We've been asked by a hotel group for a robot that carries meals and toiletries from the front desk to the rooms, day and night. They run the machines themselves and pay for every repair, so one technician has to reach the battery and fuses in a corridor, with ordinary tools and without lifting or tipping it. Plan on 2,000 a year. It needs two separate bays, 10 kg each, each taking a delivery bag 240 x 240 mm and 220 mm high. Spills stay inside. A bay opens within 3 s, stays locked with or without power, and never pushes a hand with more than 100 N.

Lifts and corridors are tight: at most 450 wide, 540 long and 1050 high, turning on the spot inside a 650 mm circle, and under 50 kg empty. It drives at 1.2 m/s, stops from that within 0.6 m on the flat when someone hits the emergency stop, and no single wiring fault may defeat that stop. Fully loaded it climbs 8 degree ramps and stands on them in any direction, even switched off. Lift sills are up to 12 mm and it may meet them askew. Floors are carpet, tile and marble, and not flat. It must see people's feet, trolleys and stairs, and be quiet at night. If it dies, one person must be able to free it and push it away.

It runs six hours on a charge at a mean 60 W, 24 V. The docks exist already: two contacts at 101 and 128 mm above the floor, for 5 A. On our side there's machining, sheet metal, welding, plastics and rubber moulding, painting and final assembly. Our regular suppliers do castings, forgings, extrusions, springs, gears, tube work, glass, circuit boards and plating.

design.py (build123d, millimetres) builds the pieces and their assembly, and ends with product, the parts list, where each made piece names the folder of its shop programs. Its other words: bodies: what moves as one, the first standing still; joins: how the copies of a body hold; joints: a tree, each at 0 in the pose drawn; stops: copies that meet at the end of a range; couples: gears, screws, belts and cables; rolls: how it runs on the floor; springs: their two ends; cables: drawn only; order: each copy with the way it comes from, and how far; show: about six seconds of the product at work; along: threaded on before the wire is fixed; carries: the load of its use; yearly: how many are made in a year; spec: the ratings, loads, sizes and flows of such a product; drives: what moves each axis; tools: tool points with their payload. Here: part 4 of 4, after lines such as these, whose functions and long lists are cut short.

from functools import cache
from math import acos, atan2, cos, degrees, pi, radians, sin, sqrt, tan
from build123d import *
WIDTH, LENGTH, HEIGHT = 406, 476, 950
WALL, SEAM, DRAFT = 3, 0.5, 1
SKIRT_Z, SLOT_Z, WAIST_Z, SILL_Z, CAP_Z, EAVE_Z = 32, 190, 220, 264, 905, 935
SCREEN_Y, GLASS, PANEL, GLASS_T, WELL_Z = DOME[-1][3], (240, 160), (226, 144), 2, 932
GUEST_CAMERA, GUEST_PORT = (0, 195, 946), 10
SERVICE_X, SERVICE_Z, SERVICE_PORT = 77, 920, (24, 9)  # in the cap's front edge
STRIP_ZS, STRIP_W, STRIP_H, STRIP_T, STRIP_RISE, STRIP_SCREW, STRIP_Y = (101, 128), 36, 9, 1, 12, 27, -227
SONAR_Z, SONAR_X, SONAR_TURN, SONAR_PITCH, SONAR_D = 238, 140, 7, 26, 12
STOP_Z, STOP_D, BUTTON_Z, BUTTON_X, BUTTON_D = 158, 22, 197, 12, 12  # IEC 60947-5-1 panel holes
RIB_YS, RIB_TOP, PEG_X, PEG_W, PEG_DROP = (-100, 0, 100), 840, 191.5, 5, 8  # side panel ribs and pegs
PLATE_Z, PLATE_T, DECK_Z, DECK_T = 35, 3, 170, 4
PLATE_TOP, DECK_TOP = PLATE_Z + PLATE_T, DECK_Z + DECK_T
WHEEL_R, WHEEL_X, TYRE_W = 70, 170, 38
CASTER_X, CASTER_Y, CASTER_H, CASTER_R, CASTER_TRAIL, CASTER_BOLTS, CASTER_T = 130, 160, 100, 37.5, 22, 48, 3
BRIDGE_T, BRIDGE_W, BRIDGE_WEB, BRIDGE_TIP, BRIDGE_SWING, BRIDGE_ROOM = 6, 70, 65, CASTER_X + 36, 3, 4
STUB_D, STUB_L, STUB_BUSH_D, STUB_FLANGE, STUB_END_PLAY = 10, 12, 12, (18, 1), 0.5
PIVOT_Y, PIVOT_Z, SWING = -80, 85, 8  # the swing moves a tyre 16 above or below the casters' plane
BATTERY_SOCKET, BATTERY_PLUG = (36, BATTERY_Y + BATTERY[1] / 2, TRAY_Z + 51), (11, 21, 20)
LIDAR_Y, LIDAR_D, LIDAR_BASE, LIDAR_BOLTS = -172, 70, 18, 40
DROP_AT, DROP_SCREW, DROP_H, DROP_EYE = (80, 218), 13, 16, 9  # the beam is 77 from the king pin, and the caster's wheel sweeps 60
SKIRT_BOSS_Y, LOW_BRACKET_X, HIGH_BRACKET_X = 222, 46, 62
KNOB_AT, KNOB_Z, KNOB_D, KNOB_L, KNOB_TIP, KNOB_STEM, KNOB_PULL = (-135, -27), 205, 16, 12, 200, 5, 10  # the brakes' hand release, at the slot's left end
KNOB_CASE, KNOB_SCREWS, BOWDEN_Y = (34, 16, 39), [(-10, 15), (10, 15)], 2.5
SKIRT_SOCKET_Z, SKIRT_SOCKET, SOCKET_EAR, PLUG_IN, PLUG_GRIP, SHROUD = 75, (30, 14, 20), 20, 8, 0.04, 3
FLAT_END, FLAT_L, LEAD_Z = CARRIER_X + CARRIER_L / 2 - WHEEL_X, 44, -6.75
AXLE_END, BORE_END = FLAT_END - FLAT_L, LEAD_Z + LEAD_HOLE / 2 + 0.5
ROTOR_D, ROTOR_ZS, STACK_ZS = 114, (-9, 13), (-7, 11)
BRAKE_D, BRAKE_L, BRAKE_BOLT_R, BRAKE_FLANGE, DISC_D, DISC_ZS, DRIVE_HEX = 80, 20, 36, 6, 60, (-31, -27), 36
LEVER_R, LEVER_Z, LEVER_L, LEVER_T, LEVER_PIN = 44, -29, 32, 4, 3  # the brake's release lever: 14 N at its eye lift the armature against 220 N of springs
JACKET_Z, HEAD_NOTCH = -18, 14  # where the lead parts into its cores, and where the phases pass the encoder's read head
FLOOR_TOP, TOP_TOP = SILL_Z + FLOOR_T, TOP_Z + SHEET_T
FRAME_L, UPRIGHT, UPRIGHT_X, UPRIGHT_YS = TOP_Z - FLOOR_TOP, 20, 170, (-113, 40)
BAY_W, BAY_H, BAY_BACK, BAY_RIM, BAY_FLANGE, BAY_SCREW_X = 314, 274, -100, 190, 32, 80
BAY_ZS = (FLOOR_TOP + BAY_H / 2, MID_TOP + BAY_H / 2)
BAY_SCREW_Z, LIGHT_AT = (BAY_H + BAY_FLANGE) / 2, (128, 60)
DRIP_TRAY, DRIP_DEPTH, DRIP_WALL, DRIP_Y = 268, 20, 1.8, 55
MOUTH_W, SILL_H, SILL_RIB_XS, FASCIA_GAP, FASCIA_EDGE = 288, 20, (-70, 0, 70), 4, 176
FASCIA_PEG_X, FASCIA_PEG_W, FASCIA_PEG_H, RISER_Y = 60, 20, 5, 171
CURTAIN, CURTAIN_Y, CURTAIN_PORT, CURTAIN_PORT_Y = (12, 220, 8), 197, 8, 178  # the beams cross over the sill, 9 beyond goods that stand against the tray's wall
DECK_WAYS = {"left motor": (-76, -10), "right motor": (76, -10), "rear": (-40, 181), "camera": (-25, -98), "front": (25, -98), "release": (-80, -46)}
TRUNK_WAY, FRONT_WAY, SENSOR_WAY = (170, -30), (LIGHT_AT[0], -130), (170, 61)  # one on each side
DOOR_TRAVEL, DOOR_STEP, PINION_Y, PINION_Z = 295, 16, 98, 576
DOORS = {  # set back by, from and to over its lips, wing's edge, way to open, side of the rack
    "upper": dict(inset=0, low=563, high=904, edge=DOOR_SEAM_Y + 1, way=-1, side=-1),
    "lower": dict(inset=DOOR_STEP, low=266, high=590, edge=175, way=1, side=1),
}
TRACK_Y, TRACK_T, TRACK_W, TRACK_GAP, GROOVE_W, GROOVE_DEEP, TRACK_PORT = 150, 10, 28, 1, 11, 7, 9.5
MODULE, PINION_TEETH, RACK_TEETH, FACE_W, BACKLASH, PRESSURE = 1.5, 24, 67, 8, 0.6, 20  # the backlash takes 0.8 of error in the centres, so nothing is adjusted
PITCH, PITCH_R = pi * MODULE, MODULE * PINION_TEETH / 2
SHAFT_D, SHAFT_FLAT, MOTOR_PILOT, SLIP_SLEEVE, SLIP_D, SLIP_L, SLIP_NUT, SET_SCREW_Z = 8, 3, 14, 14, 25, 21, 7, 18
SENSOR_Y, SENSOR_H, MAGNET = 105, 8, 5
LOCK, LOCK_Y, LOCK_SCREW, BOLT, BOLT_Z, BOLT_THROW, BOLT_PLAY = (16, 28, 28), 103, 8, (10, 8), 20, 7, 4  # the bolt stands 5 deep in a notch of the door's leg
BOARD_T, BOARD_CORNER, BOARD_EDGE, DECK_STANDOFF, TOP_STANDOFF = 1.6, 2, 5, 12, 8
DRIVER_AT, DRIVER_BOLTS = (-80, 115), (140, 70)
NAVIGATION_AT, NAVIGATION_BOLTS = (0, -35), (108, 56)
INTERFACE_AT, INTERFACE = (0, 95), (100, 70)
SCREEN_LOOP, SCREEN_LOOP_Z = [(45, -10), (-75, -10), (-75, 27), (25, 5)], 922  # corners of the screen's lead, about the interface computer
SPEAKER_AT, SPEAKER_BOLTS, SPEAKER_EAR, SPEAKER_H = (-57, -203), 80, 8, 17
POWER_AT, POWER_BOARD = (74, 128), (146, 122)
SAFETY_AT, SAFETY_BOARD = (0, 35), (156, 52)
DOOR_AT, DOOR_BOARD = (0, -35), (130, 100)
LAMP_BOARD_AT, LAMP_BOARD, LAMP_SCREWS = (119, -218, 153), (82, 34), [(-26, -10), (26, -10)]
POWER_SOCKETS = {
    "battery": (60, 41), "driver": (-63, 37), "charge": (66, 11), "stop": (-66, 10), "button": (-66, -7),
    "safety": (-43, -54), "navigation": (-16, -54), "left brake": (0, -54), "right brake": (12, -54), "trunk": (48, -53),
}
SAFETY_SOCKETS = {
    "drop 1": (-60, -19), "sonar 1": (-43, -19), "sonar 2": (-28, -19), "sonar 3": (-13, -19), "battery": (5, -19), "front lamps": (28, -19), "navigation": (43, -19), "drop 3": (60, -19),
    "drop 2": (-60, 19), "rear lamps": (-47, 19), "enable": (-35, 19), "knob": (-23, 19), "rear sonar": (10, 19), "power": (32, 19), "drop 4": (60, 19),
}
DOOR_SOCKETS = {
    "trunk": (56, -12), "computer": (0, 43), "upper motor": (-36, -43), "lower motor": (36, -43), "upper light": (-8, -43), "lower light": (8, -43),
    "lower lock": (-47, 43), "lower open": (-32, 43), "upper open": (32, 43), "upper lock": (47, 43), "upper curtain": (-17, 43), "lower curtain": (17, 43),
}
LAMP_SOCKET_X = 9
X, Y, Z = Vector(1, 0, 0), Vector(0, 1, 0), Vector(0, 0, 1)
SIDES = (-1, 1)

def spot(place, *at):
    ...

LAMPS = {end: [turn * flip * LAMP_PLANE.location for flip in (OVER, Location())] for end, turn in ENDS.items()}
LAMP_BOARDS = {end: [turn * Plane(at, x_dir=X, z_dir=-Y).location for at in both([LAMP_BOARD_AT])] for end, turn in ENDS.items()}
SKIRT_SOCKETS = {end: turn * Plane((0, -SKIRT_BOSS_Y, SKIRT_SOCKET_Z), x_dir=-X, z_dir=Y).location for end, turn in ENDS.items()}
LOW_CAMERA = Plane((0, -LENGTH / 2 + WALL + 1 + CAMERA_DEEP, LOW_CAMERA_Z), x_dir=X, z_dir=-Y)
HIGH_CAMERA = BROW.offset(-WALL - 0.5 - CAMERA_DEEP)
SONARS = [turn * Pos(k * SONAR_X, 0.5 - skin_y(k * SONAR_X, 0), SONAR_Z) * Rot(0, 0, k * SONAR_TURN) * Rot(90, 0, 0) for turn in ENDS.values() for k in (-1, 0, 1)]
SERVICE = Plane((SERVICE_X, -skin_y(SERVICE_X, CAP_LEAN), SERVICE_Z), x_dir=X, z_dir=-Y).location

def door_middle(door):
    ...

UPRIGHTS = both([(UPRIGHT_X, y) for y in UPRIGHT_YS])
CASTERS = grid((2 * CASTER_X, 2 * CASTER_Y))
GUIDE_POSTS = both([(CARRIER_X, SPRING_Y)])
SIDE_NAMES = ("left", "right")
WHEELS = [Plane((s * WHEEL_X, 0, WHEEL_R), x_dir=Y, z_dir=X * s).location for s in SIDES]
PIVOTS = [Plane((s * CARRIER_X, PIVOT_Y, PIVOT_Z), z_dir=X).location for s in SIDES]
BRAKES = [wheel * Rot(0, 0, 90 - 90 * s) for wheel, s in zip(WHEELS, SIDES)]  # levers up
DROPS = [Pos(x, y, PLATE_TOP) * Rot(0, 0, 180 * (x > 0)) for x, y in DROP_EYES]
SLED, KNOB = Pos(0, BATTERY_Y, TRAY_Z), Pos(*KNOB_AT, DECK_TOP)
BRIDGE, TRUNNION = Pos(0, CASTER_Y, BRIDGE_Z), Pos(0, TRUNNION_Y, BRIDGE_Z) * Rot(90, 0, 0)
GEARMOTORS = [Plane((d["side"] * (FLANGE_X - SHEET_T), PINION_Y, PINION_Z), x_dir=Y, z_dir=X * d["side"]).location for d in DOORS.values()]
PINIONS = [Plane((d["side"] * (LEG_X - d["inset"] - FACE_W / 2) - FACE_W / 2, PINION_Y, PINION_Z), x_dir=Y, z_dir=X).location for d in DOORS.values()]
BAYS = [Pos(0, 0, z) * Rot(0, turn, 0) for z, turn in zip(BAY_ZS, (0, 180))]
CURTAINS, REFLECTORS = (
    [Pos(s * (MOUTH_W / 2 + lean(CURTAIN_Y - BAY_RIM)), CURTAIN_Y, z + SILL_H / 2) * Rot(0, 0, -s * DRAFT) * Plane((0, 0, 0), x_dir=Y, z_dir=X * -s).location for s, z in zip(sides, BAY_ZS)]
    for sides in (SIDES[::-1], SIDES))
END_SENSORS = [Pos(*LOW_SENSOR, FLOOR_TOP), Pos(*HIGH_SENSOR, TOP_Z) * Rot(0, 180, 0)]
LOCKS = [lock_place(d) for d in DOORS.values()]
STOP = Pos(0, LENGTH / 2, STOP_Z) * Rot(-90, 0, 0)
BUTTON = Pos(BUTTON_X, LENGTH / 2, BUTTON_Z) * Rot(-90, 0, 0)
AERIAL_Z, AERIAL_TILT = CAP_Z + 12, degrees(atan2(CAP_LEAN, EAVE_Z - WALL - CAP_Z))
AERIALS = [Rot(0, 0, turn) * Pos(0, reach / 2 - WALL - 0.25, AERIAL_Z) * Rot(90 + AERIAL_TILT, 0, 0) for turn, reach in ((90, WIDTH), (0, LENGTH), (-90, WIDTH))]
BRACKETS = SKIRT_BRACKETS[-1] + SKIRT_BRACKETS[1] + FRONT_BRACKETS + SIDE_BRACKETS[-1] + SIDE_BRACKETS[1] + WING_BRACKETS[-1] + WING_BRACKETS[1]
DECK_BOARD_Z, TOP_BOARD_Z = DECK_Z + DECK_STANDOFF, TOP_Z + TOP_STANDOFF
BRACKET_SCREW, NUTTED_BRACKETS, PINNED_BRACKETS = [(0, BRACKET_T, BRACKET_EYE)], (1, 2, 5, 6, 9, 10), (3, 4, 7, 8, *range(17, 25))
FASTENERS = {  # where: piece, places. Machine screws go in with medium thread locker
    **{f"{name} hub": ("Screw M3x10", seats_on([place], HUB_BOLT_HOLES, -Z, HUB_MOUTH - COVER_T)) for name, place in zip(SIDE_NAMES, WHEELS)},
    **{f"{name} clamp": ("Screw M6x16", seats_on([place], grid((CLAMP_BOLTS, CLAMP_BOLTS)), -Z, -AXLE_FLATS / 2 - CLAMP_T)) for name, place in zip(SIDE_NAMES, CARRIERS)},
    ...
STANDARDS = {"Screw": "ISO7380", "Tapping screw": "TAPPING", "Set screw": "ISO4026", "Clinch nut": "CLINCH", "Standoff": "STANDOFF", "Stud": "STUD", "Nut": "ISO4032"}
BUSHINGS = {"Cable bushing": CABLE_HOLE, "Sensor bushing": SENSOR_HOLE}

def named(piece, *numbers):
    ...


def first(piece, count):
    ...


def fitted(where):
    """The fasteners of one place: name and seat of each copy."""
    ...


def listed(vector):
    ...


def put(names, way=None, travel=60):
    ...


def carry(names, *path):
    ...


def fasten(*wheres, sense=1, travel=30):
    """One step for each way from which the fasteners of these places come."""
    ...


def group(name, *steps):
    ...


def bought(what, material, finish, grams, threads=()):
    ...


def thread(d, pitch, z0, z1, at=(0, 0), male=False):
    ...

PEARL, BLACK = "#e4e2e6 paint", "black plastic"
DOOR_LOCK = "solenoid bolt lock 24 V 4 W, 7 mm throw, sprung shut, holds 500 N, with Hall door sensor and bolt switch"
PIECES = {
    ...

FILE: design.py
    "Slip hub": bought("friction torque limiter 25, bore 8, set to slip at 1.3 N m", "steel", "blackened steel", 25, [
        thread(SLIP_SLEEVE, 1, FACE_W, SLIP_L, male=True), {"male": False, "d": 4, "pitch": 0.7, "from": [0, SLIP_SLEEVE / 2, SET_SCREW_Z], "to": [0, SHAFT_FLAT, SET_SCREW_Z]}]),
    "Slip nut": bought("locking ring nut M14x1 of the torque limiter, with cup springs and lining", "steel", "blackened steel", 12, [thread(SLIP_SLEEVE, 1, 0, SLIP_NUT)]),
    "Light curtain": bought("reflex infrared sensor bar 12 V 0.3 W, 16 beams, contact shut while clear, self-adhesive", "PC", BLACK, 25),
    "Curtain reflector": bought("prismatic reflector strip 12 x 220, self-adhesive", "acrylic", "white plastic", 9),
    "Screen magnet": bought("neodymium magnet 20 x 10 x 6, N42", "steel", "nickel", 9),
    "End sensor": bought("Hall proximity sensor 24 V 0.2 W, NPN, 10 mT", "PBT", "#e0a020 plastic", 5),
    "Door lock": bought(DOOR_LOCK, "steel", "zinc steel", 45, [thread(3, 0.5, 0, 8, (0, side * LOCK_SCREW)) for side in SIDES]),
    "Lock bolt": bought(DOOR_LOCK, "stainless steel", "stainless steel", 13),
    "Door magnet": bought("neodymium magnet 5 x 5 x 5, N42", "steel", "nickel", 1),
    "Battery pad": bought("foam pad 40 x 150 x 4, self-adhesive", "foam", "black rubber", 3),
    "Panel pad": bought("rubber buffer 16 x 30 x 20, self-adhesive", "rubber", "black rubber", 11),
    "Cable saddle": bought("nylon cable saddle 20 x 18, self-adhesive, with tie", "PA6", "white plastic", 1.5),
    "Speaker": bought("boxed speaker 4 ohm 3 W", "ABS", BLACK, 35),
    "Cap pillar": bought("hexagon spacer M4 x 45, tapped through", "brass", "nickel", 16, [thread(4, 0.7, 0, WELL_Z - TOP_TOP)]),
    "Aerial": bought("flexible circuit aerial, self-adhesive", "polyimide", BLACK, 1),
    "Guest camera": bought("camera module 5 V 0.5 W, USB", "ABS", BLACK, 5),
    "Service socket": bought("panel USB socket with a flush dust flap", "PC", "#c9c7cc plastic", 4),
    "Thumb screw": bought("slotted knurled thumb screw DIN 465 M4x8, with nylon locking patch", "steel", "blackened steel", 8, [thread(4, 0.7, 0, -8, male=True)]),
    "Skirt pin": bought("self-clinching pilot pin 5.4 x 8", "steel", "zinc steel", 1.4),
    "Keyhole standoff": bought("self-clinching keyhole standoff 5.4 x 17, for 1.5 mm sheet", "stainless steel", "stainless steel", 3.3),
    "Screen": bought("10.1 inch touch screen 12 V 4 W with cover glass, rim gasket and steel back", "steel and glass", "#8ec4f2 plastic", 420),
    **{piece: bought(f"nylon cable bushing for a {d} mm hole", "PA6", BLACK, d / 25) for piece, d in BUSHINGS.items()},
    **{piece: {"bought": f"{STANDARDS[piece.rpartition(' ')[0]]} {piece.split()[-1]}"} for piece, _ in FASTENERS.values() if piece.rpartition(" ")[0] in STANDARDS},
}

BODIES, JOINTS, STOPS, SPRINGS, COUPLES, DRIVES = {"chassis": [], "lidar head": ["Lidar head-1"], "release knob": ["Release knob-1"]}, [], [], [], [], []
PRESSED_IN = {  # the cable bushings also have barbs that snap behind the plate
    "Deck plate-1": ("deck standoffs", "deck bushings"),
    "Body floor-1": ("floor bushings",),
    "Middle deck-1": ("flange nuts", "rim nuts", "middle bushing"),
    "Cross bar-1": ("bar 1 end nuts", "bar 1 nuts"),
    "Cross bar-2": ("bar 2 end nuts", "bar 2 nuts"),
    "Top plate-1": ("top standoffs", "top nuts", "panel nuts", "top bushings", "sensor bushings"),
    "Bottom plate-1": ("keyholes",),
    "Battery tray-1": ("tray studs",),
    **{f"Cover bracket-{n}": (f"bracket {n}",) for n in NUTTED_BRACKETS + PINNED_BRACKETS},
}
JOINS = [
    *([name, plate, "press"] for plate, wheres in PRESSED_IN.items() for where in wheres for name in fitted(where)),
    *([f"Door buffer-{n + k}", f"Door track-{n}", "glue"] for n in range(1, 5) for k in (0, 4)),
    *([f"Lamp lens-{n}", "Front skirt-1" if n < 3 else "Rear skirt-1", "glue"] for n in range(1, 5)),
    *([name, "Waist ring-1", "glue"] for name in first("Ultrasonic sensor", 6)),
    *([name, "Top cap-1", "glue"] for name in (*first("Aerial", 3), *first("Screen magnet", 4), "Guest camera-1", "Service socket-1")),
    *(["Screen-1", name, "magnet"] for name in first("Screen magnet", 4)),
    *([f"{piece}-{n}", f"Bay liner-{n}", how] for n in (1, 2) for piece, how in (("Bay light", "glue"), ("Drip tray", "rests"))),
    *([name, "Bay fascia-1", "glue"] for name in first("Light curtain", 2) + first("Curtain reflector", 2)),
    *([f"Door magnet-{2 * n + k}", f"{name.title()} inner panel-1", "glue"] for n, name in enumerate(DOORS) for k in (1, 2)),
    *([f"Panel pad-{2 * n - k}", f"Upright-{n}", "glue"] for n in range(1, 5) for k in (0, 1)),
    *([name, "Middle deck-1", "glue"] for name in first("Cable saddle", 2)),
    *([f"{name.title()} door lip-{n}", f"{name.title()} door-1", "glue"] for name in DOORS for n in (1, 2)),
    *([f"Cover bracket-{n}", "Front skirt-1" if n < 21 else "Rear skirt-1", "glue"] for n in range(17, 25)),  # a boss in a wing wouldn't draw
    *([f"Skirt plug-{n}", f"Skirt socket-{n}", "press"] for n in (1, 2)),
    ["Battery plug-1", "Battery-1", "press"],
    ["Battery pad-1", "Battery strap-1", "glue"],
    ["Camera bezel-1", "Front skirt-1", "glue"],
]


def joint(name, kind, on, at, axis, **more):
    JOINTS.append({"name": name, "type": kind, "on": on, "moves": name, "at": listed(at), "axis": listed(axis), **more})


def caster_parts(n):
    return [f"Caster {part}-{n}" for part in ("plate", "fork", "wheel")]


def lock_parts(n):
    return [f"Door lock-{n}", f"Lock bolt-{n}"]


def wheel_unit(n, name, side):
    """Lists one rocker's bodies, joints and joins, and gives the steps that build it with its wheel motor and front caster."""
    carrier, wheel, out, pair = f"{name} suspension", f"{name} wheel", X * side, (2 * n - 1, 2 * n)
    block_, cap, arm, brake, lever, disc = (f"{piece}-{n}" for piece in ("Wheel carrier", "Axle cap", "Caster arm", "Wheel brake", "Brake lever", "Brake disc"))
    axle, stator, head, washer, rotor, scale_, hub, cover, tyre = (
        f"{piece}-{n}" for piece in ("Wheel axle", "Wheel stator", "Encoder head", "Wave washer", "Wheel rotor", "Encoder ring", "Wheel hub", "Hub cover", "Tyre"))
    inner, outer, bushes, posts, sleeves = (named(piece, *pair) for piece in ("Bearing inner ring", "Bearing outer ring", "Guide bush", "Pivot post", "Lead sleeve"))
    caster, release = caster_parts(pair[0]), f"{name} brake lever"
    screws = [screw for where in ("clamp", "brake", "arm", "caster") for screw in fitted(f"{name} {where}")]
    BODIES[carrier] = [block_, cap, arm, brake, caster[0], axle, *sleeves, stator, head, washer, *inner, *bushes, *screws]
    BODIES[release] = [lever]
    BODIES[wheel] = [hub, cover, rotor, scale_, tyre, disc, *outer, *fitted(f"{name} hub")]
    JOINS.extend([a, b, "press"] for a, b in ((inner[0], axle), (stator, axle), *((b, block_) for b in bushes), *zip(outer, (cover, hub))))
    JOINS.extend([a, b, "glue"] for a, b in (*((s, axle) for s in sleeves), (head, stator), (rotor, hub), (scale_, cover), (tyre, hub)))
    joint(carrier, "hinge", "chassis", PIVOTS[n - 1].position, X, range=[-SWING, SWING])  # it swings only as the floor rises or falls
    joint(wheel, "hinge", carrier, (side * WHEEL_X, 0, WHEEL_R), X)
    joint(release, "hinge", carrier, spot(BRAKES[n - 1], 0, LEVER_R, LEVER_Z), Y * -side, range=[0, degrees(KNOB_PULL / LEVER_L)])
    COUPLES.append({"follows": release, "drive": "release knob", "ratio": degrees(1 / LEVER_L), "cable": True})
    STOPS.extend({"joint": carrier, "at": at, "between": [block_, f"Travel stop-{n + k}"]} for at, k in ((-SWING, 0), (SWING, 2)))
    SPRINGS.append({"copy": f"Suspension spring-{n}", "from": [carrier, [*GUIDE_POSTS[n - 1], CASTER_H]], "to": ["chassis", [*GUIDE_POSTS[n - 1], DECK_Z]]})
    # 164 rpm, 1.2 m/s. Unpowered, each brake holds 4 N m; 65 kg on an 8 degree ramp ask 3.1. The driver brakes with 4 N m at most
    DRIVES.append({"joint": wheel, "by": [stator, rotor], "rated": 5, "peak": 9, "speed": 984, "brake": True})
    return group(
        f"{name} wheel unit",
        put(block_), put(bushes[0], -X), put(bushes[1], X), put([brake, lever, disc], out), *fasten(f"{name} brake"),
        group(
            f"{name} motor",
            put(axle), put(sleeves[0], -Y), put(sleeves[1], Y), group(f"{name} stator", put(stator), put(head, -out)), put(f"@{name} stator", out),
            group(f"{name} hub cover", put(cover), put([inner[0], outer[0]], out), put(scale_, out)), put(f"@{name} hub cover", -out, 100), put(washer, out),
            group(f"{name} hub", put(hub), put([inner[1], outer[1]], -out), put(rotor, -out), put(tyre, out)), put(f"@{name} hub", out),
            *fasten(f"{name} hub")),
        put(f"@{name} motor", out, 90), put(cap, -Z), *fasten(f"{name} clamp"),
        group(f"{name} arm", put(arm), put(caster, -Z, 100), *fasten(f"{name} caster")),
        put(f"@{name} arm", Z, 120), *fasten(f"{name} arm"),
        put(f"Pivot pin-{n}", -out, 90), put(posts[0], -X), put(posts[1], X), *fasten(f"{name} pivot"))


def bridge_unit():
    """Lists the rear bridge's body, joint and joins, and gives the steps that hang it between its two blocks."""
    body, bridge, trunnion = "rear suspension", "Caster bridge-1", "Bridge trunnion-1"
    BODIES[body] = [bridge, trunnion, *named("Caster plate", 2, 4), *fitted("trunnion"), *fitted("casters")]
    JOINS.extend([f"Trunnion bush-{n}", f"Trunnion block-{n}", "press"] for n in (1, 2))
    joint(body, "hinge", "chassis", TRUNNION.position, Y, range=[-BRIDGE_SWING, BRIDGE_SWING])  # it swings only as the floor twists
    STOPS.extend({"joint": body, "at": -side * BRIDGE_SWING, "between": [bridge, f"Travel stop-{n}"]} for side, n in zip(SIDES, (5, 6)))
    front, rear = (group(f"block {n}", put(f"Trunnion block-{n}"), put(f"Trunnion bush-{n}", Y * -end)) for n, end in enumerate(SIDES, 1))
    return [
        rear, put("@block 2", Z), *fasten("block 2"),
        group("bridge", put(trunnion), put(bridge, Z), *fasten("trunnion")), carry("@bridge", Y * -STUB_L, Z * 60),
        front, carry("@block 1", Y * -STUB_L, Z * 90), *fasten("block 1"),
        *(put(caster_parts(n), -Z, 110) for n in (2, 4)), *fasten("casters")]


def door_unit(n, name, door):
    """Lists one door's bodies, joints and drive, and gives the steps that build it."""
    leaf, pinion, shoes = f"{name} door", f"{name} pinion", named("Door shoe", *range(4 * n - 3, 4 * n + 1))
    skin, panel, rack = f"{name.title()} door-1", f"{name.title()} inner panel-1", f"Door rack-{n}"
    ends, bolt = sorted((0, door["way"] * DOOR_TRAVEL)), f"{name} bolt"
    magnets, lips = named("Door magnet", 2 * n - 1, 2 * n), first(f"{name.title()} door lip", 2)
    BODIES[leaf] = [skin, panel, rack, *shoes, *magnets, *lips, *fitted(f"{name} legs"), *fitted(f"{name} skin")]
    BODIES[pinion] = [f"Gearmotor shaft-{n}", f"Door pinion-{n}", f"Slip hub-{n}", f"Slip nut-{n}", *fitted(pinion)]
    BODIES[bolt] = [f"Lock bolt-{n}"]
    joint(bolt, "slide", "chassis", spot(LOCKS[n - 1], 0, 0, BOLT_Z), -Y, range=[0, BOLT_THROW])
    joint(leaf, "slide", "chassis", (0, TRACK_Y, door_middle(door)), Z, range=ends, after={bolt: BOLT_THROW})
    joint(pinion, "hinge", "chassis", PINIONS[n - 1].position, X, range=[degrees(end / PITCH_R) for end in ends], after={bolt: BOLT_THROW})
    DRIVES.append({"joint": bolt, "by": lock_parts(n), "rated": 3, "peak": 5, "speed": 100})
    STOPS.extend({"joint": leaf, "at": at, "between": [shoe, f"Door buffer-{2 * n - 1 + k}"]} for at, shoe, k in zip(ends, shoes, (0, 4)))
    COUPLES.append({"follows": leaf, "drive": pinion, "ratio": PITCH * PINION_TEETH / 360, "between": [rack, f"Door pinion-{n}"]})
    # The current limit holds the torque to 0.7 N m, 40 N at the door; a caught hand pushes an unbolted door back through the slip hub with 72 N.
    # A shut door is bolted, powered or not; on a dead robot, staff take off the side panel and push the bolt back.
    # There is no brake: the worm locks itself
    DRIVES.append({"joint": pinion, "by": [f"Door gearmotor-{n}", f"Gearmotor shaft-{n}"], "rated": 0.7, "peak": 0.7, "speed": 384, "brake": True})
    return group(
        leaf, put(panel), put(shoes[:2], X), put(shoes[2:], -X), put(rack, -Y), put(magnets, -Y),
        *fasten(f"{name} legs"), put(skin, Y, 80), *fasten(f"{name} skin"), put(lips[0], -Z), put(lips[1], Z))


# A pull of 35 N frees both brakes with no current at all, and the knob stays out; the empty robot then rolls with 10 to 15 N.
joint("release knob", "slide", "chassis", (*KNOB_AT, KNOB_Z), -X, range=[0, KNOB_PULL], holds_by=["Knob case-1", "Release knob-1"])
WHEEL_UNITS = [wheel_unit(n, name, side) for n, (name, side) in enumerate(zip(SIDE_NAMES, SIDES), 1)]
BRIDGE_UNIT = bridge_unit()
DOOR_UNITS = [door_unit(n, name, door) for n, (name, door) in enumerate(DOORS.items(), 1)]
for number, (caster_x, caster_y) in enumerate(CASTERS, 1):
    swivel, roller = f"caster swivel {number}", f"caster wheel {number}"
    BODIES.update({swivel: [f"Caster fork-{number}"], roller: [f"Caster wheel-{number}"]})
    joint(swivel, "hinge", "rear suspension" if caster_y > 0 else f"{SIDE_NAMES[caster_x > 0]} suspension", (caster_x, caster_y, CASTER_H - 12), Z)
    joint(roller, "hinge", swivel, (caster_x, caster_y + CASTER_TRAIL, CASTER_R), X)
joint("lidar head", "hinge", "chassis", (0, LIDAR_Y, DECK_TOP + LIDAR_BASE), Z)
DRIVES.append({"joint": "lidar head", "by": ["Lidar base-1", "Lidar head-1"], "rated": 0.005, "peak": 0.01, "speed": 3600})


def bracket_steps(numbers):
    """Brackets go on their bosses or bonding faces; those that carry a nut or a pin get it first."""
    steps = []
    for n in numbers:
        name, way, sense = f"Cover bracket-{n}", Plane(BRACKETS[n - 1]).y_dir, -1 if n in PINNED_BRACKETS else 1
        steps += [group(f"bracket {n}", put(name), *fasten(f"bracket {n}", sense=sense)), put(f"@bracket {n}", way)] if f"bracket {n}" in FASTENERS else [put(name, way)]
    return steps


def skirt_steps(name, end, n):
    lamps, brackets = (2 * n - 1, 2 * n), [start + k for start in (4 * n - 3, 4 * n + 13) for k in range(4)]
    return [
        put(f"{name.title()} skirt-1"),
        *(carry(f"Lamp lens-{k}", Plane(place).z_dir * -7, Y * (-220 * end)) for k, place in zip(lamps, LAMPS[end])),
        put([*named("Lamp board", *lamps), f"Skirt socket-{n}"], Y * -end), *bracket_steps(brackets), *fasten(f"{name} lamps", f"{name} socket", f"{name} skirt brackets")]


ORDER = [
    # chassis
    put("Bottom plate-1"), *fasten("keyholes", sense=-1), put(first("Travel stop", 2), Z), *BRIDGE_UNIT,
    put(first("Drop sensor", 4), Z), *fasten("drop sensors"),
    put(first("Deck spacer", 6), Z), *fasten("spacer feet"),
    *(step for unit in WHEEL_UNITS for step in (unit, put("@" + unit["group"], Z, 200))), *fasten("pivot feet"),
    put(first("Suspension spring", 2), Z, 90),
    group(
        "deck", put("Deck plate-1"), *fasten("deck standoffs", sense=-1), *fasten("deck bushings"),
        put(first("Guide post", 2) + first("Caster strut", 2) + named("Deck spacer", 7, 8), -Z), *fasten("guide tops", "tail tops"), put(named("Travel stop", 3, 4, 5, 6), -Z),
        put(["Lidar base-1", "Lidar head-1"], Z), put(first("Slot post", 4), Z), *fasten("lidar", "post feet"),
        put(["Wheel driver-1", "Navigation computer-1", "Power board-1", "Safety board-1"], Z, 100), *fasten("deck units", "deck boards")),
    put("@deck", Z, 150), *fasten("deck", "tail feet"),
    put("Base cover-1", Z, 120), *fasten("base cover"), put(["Knob case-1", "Release knob-1"], Z), *fasten("knob"),
    # body frame
    group(
        "frame", put("Body floor-1"), *fasten("floor bushings"),
        group("waist", put("Waist ring-1"), *(put(f"Ultrasonic sensor-{n}", -Plane(place).z_dir) for n, place in enumerate(SONARS, 1))),
        put("@waist", -Z), put("End sensor-1", Z), put(lock_parts(2), Z), *fasten("waist", "low sensor", "low lock"),
        put(first("Upright", 4) + first("Door track", 4), Z), *fasten("upright feet", "track feet"), put(first("Door buffer", 4), Z, FRAME_L + 10),
        group("ceiling", put("Slot ceiling-1"), put("Speaker-1", Z), *fasten("speaker")), put("@ceiling", -Z), *fasten("ceiling")),
    put("@frame", Z, 80), *fasten("body"),
    group(
        "middle deck", put("Middle deck-1"), *fasten("flange nuts", "rim nuts", "middle bushing"), put("Cable saddle-1", -X), put("Cable saddle-2", X),
        *(carry([f"Door gearmotor-{n}", f"Gearmotor shaft-{n}"], X * (-40 * d["side"]), Z * -70) for n, d in enumerate(DOORS.values(), 1)), *fasten("gearmotors")),
    put("@middle deck", Z, 360), *fasten("middle deck"),
    *(step for n in (1, 2) for step in (group(f"bar {n}", put(f"Cross bar-{n}"), *fasten(f"bar {n} end nuts", f"bar {n} nuts")), carry(f"@bar {n}", Y * 20, X * 400))),
    *fasten("bars"),
    # front panel, bays and doors
    group("front panel", put("Front panel-1"), *bracket_steps((9, 10)), *fasten("front panel brackets")),
    put("@front panel", -Y, 100), *fasten("front panel"),
    *(step for n in (1, 2) for step in (
        group(f"liner {n}", put(f"Bay liner-{n}"), put(f"Bay light-{n}", Y, 300)),
        carry(f"@liner {n}", Z * 4, Y * 360), *fasten(f"liner {n}"))),
    group(
        "fascia", put("Bay fascia-1"),
        *(put(f"{piece}-{n}", Plane(place).z_dir) for piece, places in (("Light curtain", CURTAINS), ("Curtain reflector", REFLECTORS)) for n, place in enumerate(places, 1))),
    carry("@fascia", Z * (FASCIA_PEG_H + 1), Y * 80), *fasten("fascia"), carry(first("Drip tray", 2), Z * (SILL_H + 4), Y * 360),
    DOOR_UNITS[1], {**put("@lower door", Z, 660), "aside": {"Lock bolt-2": [0, -BOLT_THROW, 0]}}, DOOR_UNITS[0], put("@upper door", Z, 660),
    *(step for n, d in enumerate(DOORS.values(), 1) for step in (
        group(f"pinion {n}", put(f"Slip hub-{n}"), put(f"Door pinion-{n}", X), put(f"Slip nut-{n}", X)), put(f"@pinion {n}", X * d["side"]))),
    *fasten("upper pinion", "lower pinion"), put(named("Door buffer", 5, 6, 7, 8), Z),
    # top
    group(
        "top plate", put("Top plate-1"), *fasten("top standoffs", sense=-1), *fasten("top nuts", "panel nuts", "top bushings", "sensor bushings"),
        put("End sensor-2", -Z), put("Depth camera-2", HIGH_CAMERA.z_dir), *fasten("high sensor", "high camera"),
        put(["Door board-1", "Interface computer-1", *first("Cap pillar", 4)], Z), *fasten("top boards", "pillar feet")),
    put("@top plate", Z), *fasten("upright tops", "track tops", "front panel top"),
    put(lock_parts(1), X), *fasten("high lock"),
    # what comes off for service goes on last: side panels, cap, battery and skirts
    *(put(named("Panel pad", 2 * n - 1, 2 * n), X * (x / UPRIGHT_X)) for n, (x, _) in enumerate(UPRIGHTS, 1)),
    *(step for name, side, n in zip(SIDE_NAMES, SIDES, (11, 14)) for step in (
        group(f"{name} panel", put(f"{name.title()} panel-1"), put(named("Cover bracket", n, n + 1, n + 2), X * -side), *fasten(f"{name} panel brackets")),
        carry(f"@{name} panel", Z * (PEG_DROP + 2), X * (60 * side)))),
    *fasten("panel tops"),
    group(
        "cap", put("Top cap-1"), put("Guest camera-1", -Z), put("Service socket-1", -Y), put(first("Screen magnet", 4), Z),
        *(carry(f"Aerial-{n}", Plane(place).z_dir * 10, Z * -40) for n, place in enumerate(AERIALS, 1))),
    put("@cap", Z), *fasten("cap"), put("Screen-1", Z),  # for service a suction cup lifts the screen off its magnets, which bares the cap's screws with both doors shut
    group(
        "battery", put("Battery tray-1"), *fasten("tray studs", sense=-1), put("Battery-1", Z),
        group("strap", put("Battery strap-1"), put("Battery pad-1", -Z, 130)), put("@strap", Z, 130), *fasten("strap nuts")),
    put("@battery", Y, 360), *fasten("strap"), put("Battery plug-1", Y, 150),
    # each skirt is plugged in from inside while it stands 150 off, on the slack of its loom
    group(
        "front skirt", *skirt_steps("front", -1, 1),
        put("Depth camera-1", Y), put(first("Charging strip", 2), Y), *fasten("low camera", "strips"), put("Camera bezel-1", -Y), put("Skirt plug-1", Y)),
    group(
        "rear skirt", *skirt_steps("rear", 1, 2),
        put(["Stop button-1", "Push button-1"], Y), put(["Stop button nut-1", "Push button nut-1"], -Y), put("Skirt plug-2", -Y)),
    put("@front skirt", -Y, 260), put("@rear skirt", Y, 260), *fasten("skirt feet"),
]


# ================================================================ harness
def run(body, d, *corners, bend=4):
    """Points and headings along straights between the corners, which are rounded to bend diameters."""
    corners = [Vector(c) for c in corners]
    ways = [(b - a).normalized() for a, b in zip(corners, corners[1:])]
    points = [(corners[0], ways[0])]
    for corner, before, after in zip(corners[1:], ways, ways[1:]):
        reach = bend * d * tan(radians(before.get_angle(after)) / 2)
        points += [(corner - before * reach, before), (corner + after * reach, after)]
    return [[body, listed(at), listed(way)] for at, way in (*points, (corners[-1], ways[-1]))]


def cable(d, *corners, colour="black"):
    return {"d": d, "finish": f"{colour} rubber", "through": run("chassis", d, *corners)}


def beside(shift, *corners):
    """The corners of a lead that starts shifted off a route, and keeps its distance round each corner."""
    corners = [Vector(c) for c in corners]
    ways = [(b - a).normalized() for a, b in zip(corners, corners[1:])]
    shifts = [shift]
    for before, after in zip(ways, ways[1:] + ways[-1:]):
        shifts.append(shifts[-1] - before * (shifts[-1].dot(before + after) / before.dot(before + after)))
    return [corner + shift for corner, shift in zip(corners, shifts)]


def twin(apart, *corners):
    """A red and a black lead side by side."""
    return [cable(1.3, *beside(apart * 0.7 * side, *corners), colour=colour) for side, colour in zip(SIDES, ("red", "black"))]


def over(start, z, end):
    """Up from start to z, across, and down into end."""
    return (*tuple(start)[:2], z), (*end[:2], z), end


def jumper(d, start, z, end, colour="black"):
    return cable(d, start, *over(start, z, end), colour=colour)


def riser(way, z, high, end, side=1, shift=(0, 0)):
    """From z up through a bushing, and over into a socket."""
    at = (side * way[0] + shift[0], way[1] + shift[1])
    return (*at, z), *over(at, high, end)


def sockets(board_at, z, table):
    return {name: (board_at[0] + x, board_at[1] + y, z + BOARD_T) for name, (x, y) in table.items()}


POWER, SAFETY, DOOR = sockets(POWER_AT, DECK_BOARD_Z, POWER_SOCKETS), sockets(SAFETY_AT, DECK_BOARD_Z, SAFETY_SOCKETS), sockets(DOOR_AT, TOP_BOARD_Z, DOOR_SOCKETS)


def on_driver(x, row):
    return DRIVER_AT[0] + x, DRIVER_AT[1] + 38 * row, DECK_TOP + 30


def on_navigation(x, row):
    return NAVIGATION_AT[0] + x, NAVIGATION_AT[1] + 26 * row, DECK_TOP + 30


def on_interface(x, y):
    return INTERFACE_AT[0] + x, INTERFACE_AT[1] + y, TOP_BOARD_Z + 9


def motor_cores(body, wheel):
    """The lead's jacket ends in the axle. Three phases of 0.75 mm2 fill a third of one sleeve and are laced to the stack, through the read head's notch, to the windings;
    seven signal wires fill a quarter of the other, and end on the read head. All stay 1.5 clear of what turns."""
    phases = [(1.8, "red", x, y, rise, [(20, y, LEAD_Z + rise), (27, 3 * y, STACK_ZS[0] - 1.1), (36, 3 * y, STACK_ZS[0] - 1.1)]) for x, y, rise in ((1.5, -1, 0), (1.5, 1, 0), (-0.1, 0, 1.6))]
    signals = [(1, "grey", x, y, rise, [(-14, y, LEAD_Z + rise), (-20, 2 * y, STACK_ZS[0] - 1.1)]) for x, ys, rise in ((-1.7, (-1.5, -0.5, 0.5, 1.5), 0.9), (-2.6, (-1, 0, 1), 0)) for y in ys]
    return [
        {"d": d, "finish": f"{colour} rubber", "through": run(body, d, *(spot(wheel, *at) for at in ((x, y, JACKET_Z), (x, y, LEAD_Z + rise), *rest)), bend=3)}
        for d, colour, x, y, rise, rest in phases + signals]

def rocker_leads(n, name, side):
    """The motor's lead leaves the hollow axle, loops to take up the rocker's swing, and rises to the driver; the brake's lead rises beside it."""
    body, way, lane, wheel = f"{name} suspension", DECK_WAYS[f"{name} motor"], side * (WHEEL_X + AXLE_END - 22), WHEELS[n]
    brake = spot(BRAKES[n] * Rot(0, 0, -30 * side), 0, BRAKE_D / 2, FLAT_END + 6)
    leads = [
        (6, [spot(wheel, 0, 0, JACKET_Z), (lane, 0, WHEEL_R), (lane, 26, WHEEL_R)], [(way[0], 60, 142), *riser(way, 142, 240 + 4 * side, on_driver(35 * side, -1))]),
        (3, [brake, brake + Z * 5], [*((way[0] + side * x, 22, 134) for x in (21, 7)), *riser(way, 134, 214, POWER[f"{name} brake"], shift=(7 * side, 0))]),
    ]
    return [*motor_cores(body, wheel), *({"d": d, "finish": "black rubber", "through": run(body, d, *moving) + run("chassis", d, *fixed)} for d, moving, fixed in leads)]


def release_cable(n, name, side):
    """A Bowden cable from the knob down through the deck, and in a free bow to one brake: its sheath, and the wire in it."""
    (x, y), shift = DECK_WAYS["release"], -side * BOWDEN_Y
    start, stop, eye = Vector(KNOB_AT[0] + KNOB_CASE[0] / 2, KNOB_AT[1] + shift, KNOB_Z), *(spot(BRAKES[n], 0, LEVER_R + LEVER_L, z) for z in (FLAT_END, LEVER_Z))
    across = [(88, y + shift, stop.Z)] * (side > 0)
    *fixed, last = run("chassis", 4, start, start + X * 8, (x, y + shift, KNOB_Z), (x, y + shift, stop.Z), *across, (side * 96, 0, stop.Z), stop, bend=6)
    sheath = [*fixed[:-1], [f"{name} suspension", *last[1:]]]
    wire = [["release knob", listed(spot(KNOB, KNOB_PULL + 3, shift, KNOB_Z - DECK_TOP)), listed(X)], *sheath, [f"{name} brake lever", listed(eye), last[2]]]
    return [{"d": 4, "finish": "black rubber", "through": sheath}, {"d": 1.2, "finish": "stainless steel", "through": wire}]


def drop_leads(n, name, side):
    """One side's drop sensors: their leads pass inboard of the casters and rise beside the motor's."""
    way, (front, rear) = DECK_WAYS[f"{name} motor"], (spot(place, 0, 0, DROP_H) for place in DROPS[2 * n : 2 * n + 2])
    ahead = [front, front + Z * 18, (side * 61, -195, 72), (side * 61, -125, 72), (side * 52, -100, 72), (side * 52, -62, 115)]
    behind = [rear, rear + Z * 30, (side * 94, 202, 118), (side * 94, 115, 118), (side * 66, 85, 154)]
    return [
        cable(2.5, *ahead, *riser(way, 115, 208, SAFETY[f"drop {2 * n + 1}"], shift=(0, -7)), colour="grey"),
        cable(2.5, *behind, *riser(way, 154, 211, SAFETY[f"drop {2 * n + 2}"], shift=(-7 * side, 0)), colour="grey"),
    ]


def on_socket(end, x, depth):
    """Where a skirt's own lead enters the top of its socket."""
    return x, end * (SKIRT_BOSS_Y - depth), SKIRT_SOCKET_Z + SKIRT_SOCKET[1] / 2


def lamp_leads(end):
    """From the skirt's socket to one lamp, and on to the other."""
    (_, link_a), (link_b, feed) = ([spot(board, s * LAMP_SOCKET_X, -LAMP_BOARD[1] / 2, 1.5) for s in SIDES] for board in LAMP_BOARDS[end])
    return [*twin(Y, link_a, *over(link_a, 115, tuple(link_b))), *twin(Y, feed, *over(feed, 111, on_socket(end, -12 * end, 4)))]


def loom(end, loop, leads):
    """From a skirt's plug round a service loop, up through the deck, and apart to the boards."""
    route = [spot(SKIRT_SOCKETS[end], 0, 0, 2 * SKIRT_SOCKET[2]), *loop, (*loop[-1][:2], DECK_TOP)]
    ways = [(d, beside(shift, *route), z, socket, colour) for d, shift, z, socket, colour in leads]
    return [cable(d, *corners[:-1], *over(corners[-1], z, socket), colour=colour) for d, corners, z, socket, colour in ways]


def battery_lead(d, start, shift, z, end, colour):
    (x, y, level), way = BATTERY_SOCKET, DECK_WAYS["rear"]
    corners = beside(Z * shift, (x, y + start, level), (x, way[1] + 10, level), (way[0] + 5, way[1], level), (way[0] + 5, way[1], DECK_TOP))
    return cable(d, *corners[:-1], *over(corners[-1], z, end), colour=colour)


def screen_lead():
    """Its service loop draws out through the well's window, so that the screen is plugged in, and stays so, while it lies on the cap."""
    start, *rest = (on_interface(*at) for at in SCREEN_LOOP)
    loop = [(x, y, SCREEN_LOOP_Z) for x, y, _ in (start, *rest)]
    return cable(4, start, *loop, (*loop[-1][:2], HEIGHT - GLASS_T - 7))


def door_leads(n, name, door):
    """Motor and encoder, lock, end sensor, the bay's light, and its light curtain, whose lead passes the track over the liner's round corner."""
    side, motor, light = door["side"], spot(GEARMOTORS[n], -95, 0, -26), spot(BAYS[1 - n], LIGHT_AT[0], BAY_BACK + WALL, LIGHT_AT[1])
    ends = (spot(LOCKS[n], 0, -7, LOCK[2]), DOOR[f"{name} lock"]), (spot(END_SENSORS[n], 0, -7, SENSOR_H), DOOR[f"{name} open"])
    (low, low_socket), (high, high_socket) = ends[:: door["way"]]
    curtain, roof = spot(CURTAINS[1 - n], -CURTAIN[0] / 2, 0, 2) - Z * (SILL_H / 2), BAY_ZS[1 - n] + BAY_H / 2 - 3
    gap, corner, port = side * (BAY_W / 2 + 4.5), side * (BAY_W / 2 - 1), CURTAIN_PORT_Y
    return [
        cable(4, motor, *riser(FRONT_WAY, motor.Z, 922, DOOR[f"{name} motor"], side, (0, -3))),
        *twin(X, light, *riser(FRONT_WAY, light.Z, 916, DOOR[f"{name} light"], side, (0, 3))),
        cable(3, low, low + Z * 30, *riser(SENSOR_WAY, low.Z + 110, 916, low_socket, -side, (0, -3)), colour="grey"),
        cable(3, high, high - Z * 32, *riser(SENSOR_WAY, high.Z - 32, 919, high_socket, -side, (0, 3)), colour="grey"),
        cable(2, curtain, (curtain.X, port, curtain.Z), (gap, port, curtain.Z), (gap, port, roof - 24), (corner, port, roof), (corner, 105, roof), (side * (UPRIGHT_X - 6), 85, roof - 18),
              *riser(SENSOR_WAY, roof - 18, 913, DOOR[f"{name} curtain"], side, (-3.5 * side, 0)), colour="grey"),
    ]


CABLES = [
    # supply
    battery_lead(6, -PLUG_IN, -2, 240, POWER["battery"], "red"),
    battery_lead(3, BATTERY_PLUG[2], 3, 228, SAFETY["battery"], "blue"),
    *(cable(2.5, (STRIP_SCREW + 7, STRIP_Y + STRIP_T, z), *over((STRIP_SCREW + 7, 14 - SKIRT_BOSS_Y), z, on_socket(-1, x, 14)), colour=colour)
      for z, x, colour in zip(STRIP_ZS, (8, 2), ("black", "red"))),
    jumper(6, POWER["driver"], 236, on_driver(20, 1), "red"),
    jumper(4, POWER["navigation"], 228, on_navigation(34, 1), "red"),
    jumper(2, POWER["safety"], 210, SAFETY["power"]),  # a flat cable
    *(cable(5, start, (*start[:2], 234), *riser(TRUNK_WAY, 234, 926, end, side), colour=colour)
      for side, start, end, colour in ((1, POWER["trunk"], DOOR["trunk"], "red"), (-1, on_navigation(-36, 1), on_interface(-28, -30), "blue"))),
    # the skirts' looms, stop circuit and buttons
    *loom(-1, [(0, -122, SKIRT_SOCKET_Z), (-25, -122, 115), (-25, -188, 115), (25, -188, 132), (*DECK_WAYS["front"], 132)],
          [(4.5, X * 1.5, 222, POWER["charge"], "red"), (2.5, X * -2.5, 216, SAFETY["front lamps"], "black")]),
    *loom(1, [(0, 160, SKIRT_SOCKET_Z), (-44, 160, SKIRT_SOCKET_Z), (-44, 156, 128), (-130, 144, 128), (-130, 169, 154), (-45, DECK_WAYS["rear"][1] - 5, 154)],
          [(3.5, X * 2.5, 222, POWER["stop"], "yellow"), (2.5, Z * 2.5, 218, POWER["button"], "black"),
           (2.5, X * -2.5, 214, SAFETY["rear lamps"], "black")]),
    cable(3.5, spot(STOP, 0, 4, -42), spot(STOP, 0, 4, -57), *over(spot(STOP, 0, 4, -57), 122, on_socket(1, 0, 10)), colour="yellow"),
    cable(2.5, spot(BUTTON, 0, 0, -22), spot(BUTTON, 0, 0, -35), on_socket(1, BUTTON_X, 19)),
    jumper(2.5, SAFETY["enable"], 216, on_driver(48, -1), "yellow"),
    jumper(2, spot(KNOB, 10, 0, KNOB_CASE[2]), 226, SAFETY["knob"], "grey"),
    # drives
    *(lead for n, (name, side) in enumerate(zip(SIDE_NAMES, SIDES)) for leads in (rocker_leads, release_cable, drop_leads) for lead in leads(n, name, side)),
    *(lead for n, (name, door) in enumerate(DOORS.items()) for lead in door_leads(n, name, door)),
    jumper(3, on_navigation(-14, 1), 224, on_driver(0, -1), "blue"),
    # sensors and lamps of the base
    jumper(3, on_navigation(34, -1), 219, SAFETY["navigation"], "blue"),
    cable(4, (0, LIDAR_Y + LIDAR_D / 2, DECK_TOP + 6), *riser((0, -100), DECK_TOP + 6, 226, on_navigation(0, -1))),
    cable(4, spot(LOW_CAMERA.location, 0, -3, 0), spot(LOW_CAMERA.location, 0, -3, -78), (34, -140, 163), (34, -196, 156), (-25, -196, 148),  # its service loop
          *riser(DECK_WAYS["camera"], 148, 230, on_navigation(-25, 1))),
    *(cable(3, spot(place, 0, 0, -15), spot(place, 0, 0, -48), (*SAFETY[f"sonar {n}"][:2], SONAR_Z), SAFETY[f"sonar {n}"], colour="grey") for n, place in enumerate(SONARS[:3], 1)),
    # the rear pairs are chained, and share one lead that crosses above the others
    *(cable(3, spot(SONARS[4 + k], 0, 0, -15), spot(SONARS[4 + k], 0, 0, -31), spot(SONARS[4], 14 * k, 0, -35), spot(SONARS[4], 14 * k, 0, -15), colour="grey") for k in SIDES),
    cable(3, spot(SONARS[4], 0, 0, -15), spot(SONARS[4], 0, 0, -31), *over(spot(SONARS[4], 0, 0, -51), SONAR_Z + 14, SAFETY["rear sonar"]), colour="grey"),
    *(lead for end in SIDES for lead in lamp_leads(end)),
    # under the cap
    jumper(3.5, DOOR["computer"], 920, on_interface(0, -30)),
    cable(4, HIGH_CAMERA.origin, HIGH_CAMERA.offset(-30).origin, *over((0, 0), HIGH_CAMERA.offset(-30).origin.Z, on_interface(22, -30))[1:]),
    screen_lead(),
    cable(3, spot(SERVICE, 0, 0, -18), spot(SERVICE, 0, 0, -40), (SERVICE_X, -150, CAP_Z), (SERVICE_X, 50, CAP_Z), *over((SERVICE_X, INTERFACE_AT[1]), 922, on_interface(45, 0))),
    jumper(2.5, Vector(GUEST_CAMERA) - Z * 13, 916, on_interface(0, 30)),
    *twin(X, (*SPEAKER_AT, WAIST_Z + WALL + SPEAKER_H), (*SPEAKER_AT, 248), *riser(TRUNK_WAY, 248, 912, on_interface(-45, -12), -1, (0, -4.5))),
    *(cable(1.2, spot(place, 0, 0, 0.6), spot(place, 0, 0, 25), (*end[:2], AERIAL_Z - 4), end, colour="grey")
      for place, end in zip(AERIALS, (on_interface(-45, 12), on_interface(25, 30), on_interface(45, 12)))),
]

OPEN = degrees(DOOR_TRAVEL / PITCH_R)

product = {
    "name": "Hotel delivery robot",
    "yearly": 2000,
    "pieces": PIECES,
    "bodies": BODIES,
    "joins": JOINS,
    "joints": JOINTS,
    "stops": STOPS,
    "couples": COUPLES,
    "springs": SPRINGS,
    "drives": DRIVES,
    "rolls": {
        "along": [0, -1, 0],
        "wheels": [["left wheel", "Tyre-1"], ["right wheel", "Tyre-2"], *([f"caster wheel {n}", f"Caster wheel-{n}"] for n in range(1, 5))],
    },
    # Rails:
    #   24 V battery, 20 Ah, 30 A fuse: from the pack's plug by the red 6 mm lead (2 x 2.5 mm2) to the power board; charged at 5 A from the two strips through a fuse and blocking diodes.
    #   24 V drive, behind two stop relays in series, the second of which closes only after a 22 ohm precharge: 13 A rated and 18 A peak to the wheel driver.
    #   24 V doors, behind both relays: 0.43 A a door and 0.17 A a lock, fused at 3 A, up the red trunk to the door board.
    #   Brakes, fed behind the first relay, a 3 A fuse and an output of their own, by the 3 mm leads, and returned through a second pole of the second relay: 24 V and 1.5 A for 0.3 s to pull in,
    #     then 8 V and 0.5 A from their converter to hold, which is 2 W a coil at any charge. With no current the springs apply them.
    #   12 V base, 3 A converter: navigation computer, safety board and lamps. 12 V top, 3 A converter: up the red trunk to door controller, light curtains, interface computer and screen.
    #   5 V: a regulator each on the safety and door boards, from 12 V; the computers' USB ports for lidar and cameras.
    # Wheel motors, their encoders and Hall sensors: wheel driver, by the 6 mm leads through the axles; it hears the navigation computer over CAN.
    # Door motors and their encoders: two H-bridges on the door board, by the 4 mm leads. Locks, end sensors, light curtains (grey) and bay lights (twin leads): door board.
    # The stop has two channels (yellow, four cores), each with its own contact of the button, its own switch on the safety board and its own relay.
    #   One breaks its coil's feed and the other its coil's return, so no one short holds both. Either cuts wheels, doors and the brakes' coils within 20 ms, and the first
    #   also takes away the driver's enable (thin yellow lead); the brakes are in after 0.1 s, and stop the loaded robot from 1.2 m/s in 0.5 m.
    #   The safety board reads both channels, the rail behind each relay and the brakes' volts, and doesn't restart if one of them has failed to drop.
    # Each light curtain and the run line have an input of their own: a broken beam sends only that bay's door back, and only while it closes; it never bars opening.
    # Power button: enables both converters. Release knob: frees the brakes by cable, with no supply. The safety board reads it, and doesn't drive while it is out.
    # Battery data (thin blue: charge, current, temperature, charge switch), dock and battery volts, ultrasonic bus, drop sensors and lamps: safety board.
    # Stairs: the upper camera sees the floor from 0.3 to 2 m ahead, against 0.48 m for the driver to stop at 1.5 m/s2.
    #   The drop sensors guard turning, reversing and docking: they lead the casters by 80, against 54 to stop from 0.3 m/s.
    # Lidar and lower camera: navigation computer. Upper and guest cameras, screen, speaker and aerials: interface computer. The blue trunk joins the computers.
    "cables": CABLES,
    "order": ORDER,
    "tools": [{"on": f"Bay liner-{n}", "at": [0, DRIP_Y, z - 60], "payload_kg": 10} for n, z in enumerate(BAY_ZS, 1)],
    "carries": [{"on": [f"Drip tray-{n}"], "newtons": 100} for n in (1, 2)],
    "show": [
        {"light": True, "seconds": 0.3},
        {"move": {"roll": 500, "lidar head": 1440}, "seconds": 1.6},
        *(step for name, door in DOORS.items() for step in (
            {"move": {f"{name} bolt": BOLT_THROW}, "seconds": 0.2},
            {"move": {f"{name} pinion": door["way"] * OPEN}, "seconds": 2.5},
            {"move": {f"{name} pinion": 0}, "seconds": 2.5},
            {"move": {f"{name} bolt": 0}, "seconds": 0.2})),
        {"move": {"roll": 0, "lidar head": 2880}, "seconds": 1.6},
    ],
    "spec": {"size": [WIDTH, LENGTH + 14, HEIGHT], "grams": 45000, "volts": 24, "watts": 60, "run_hours": 6},
}
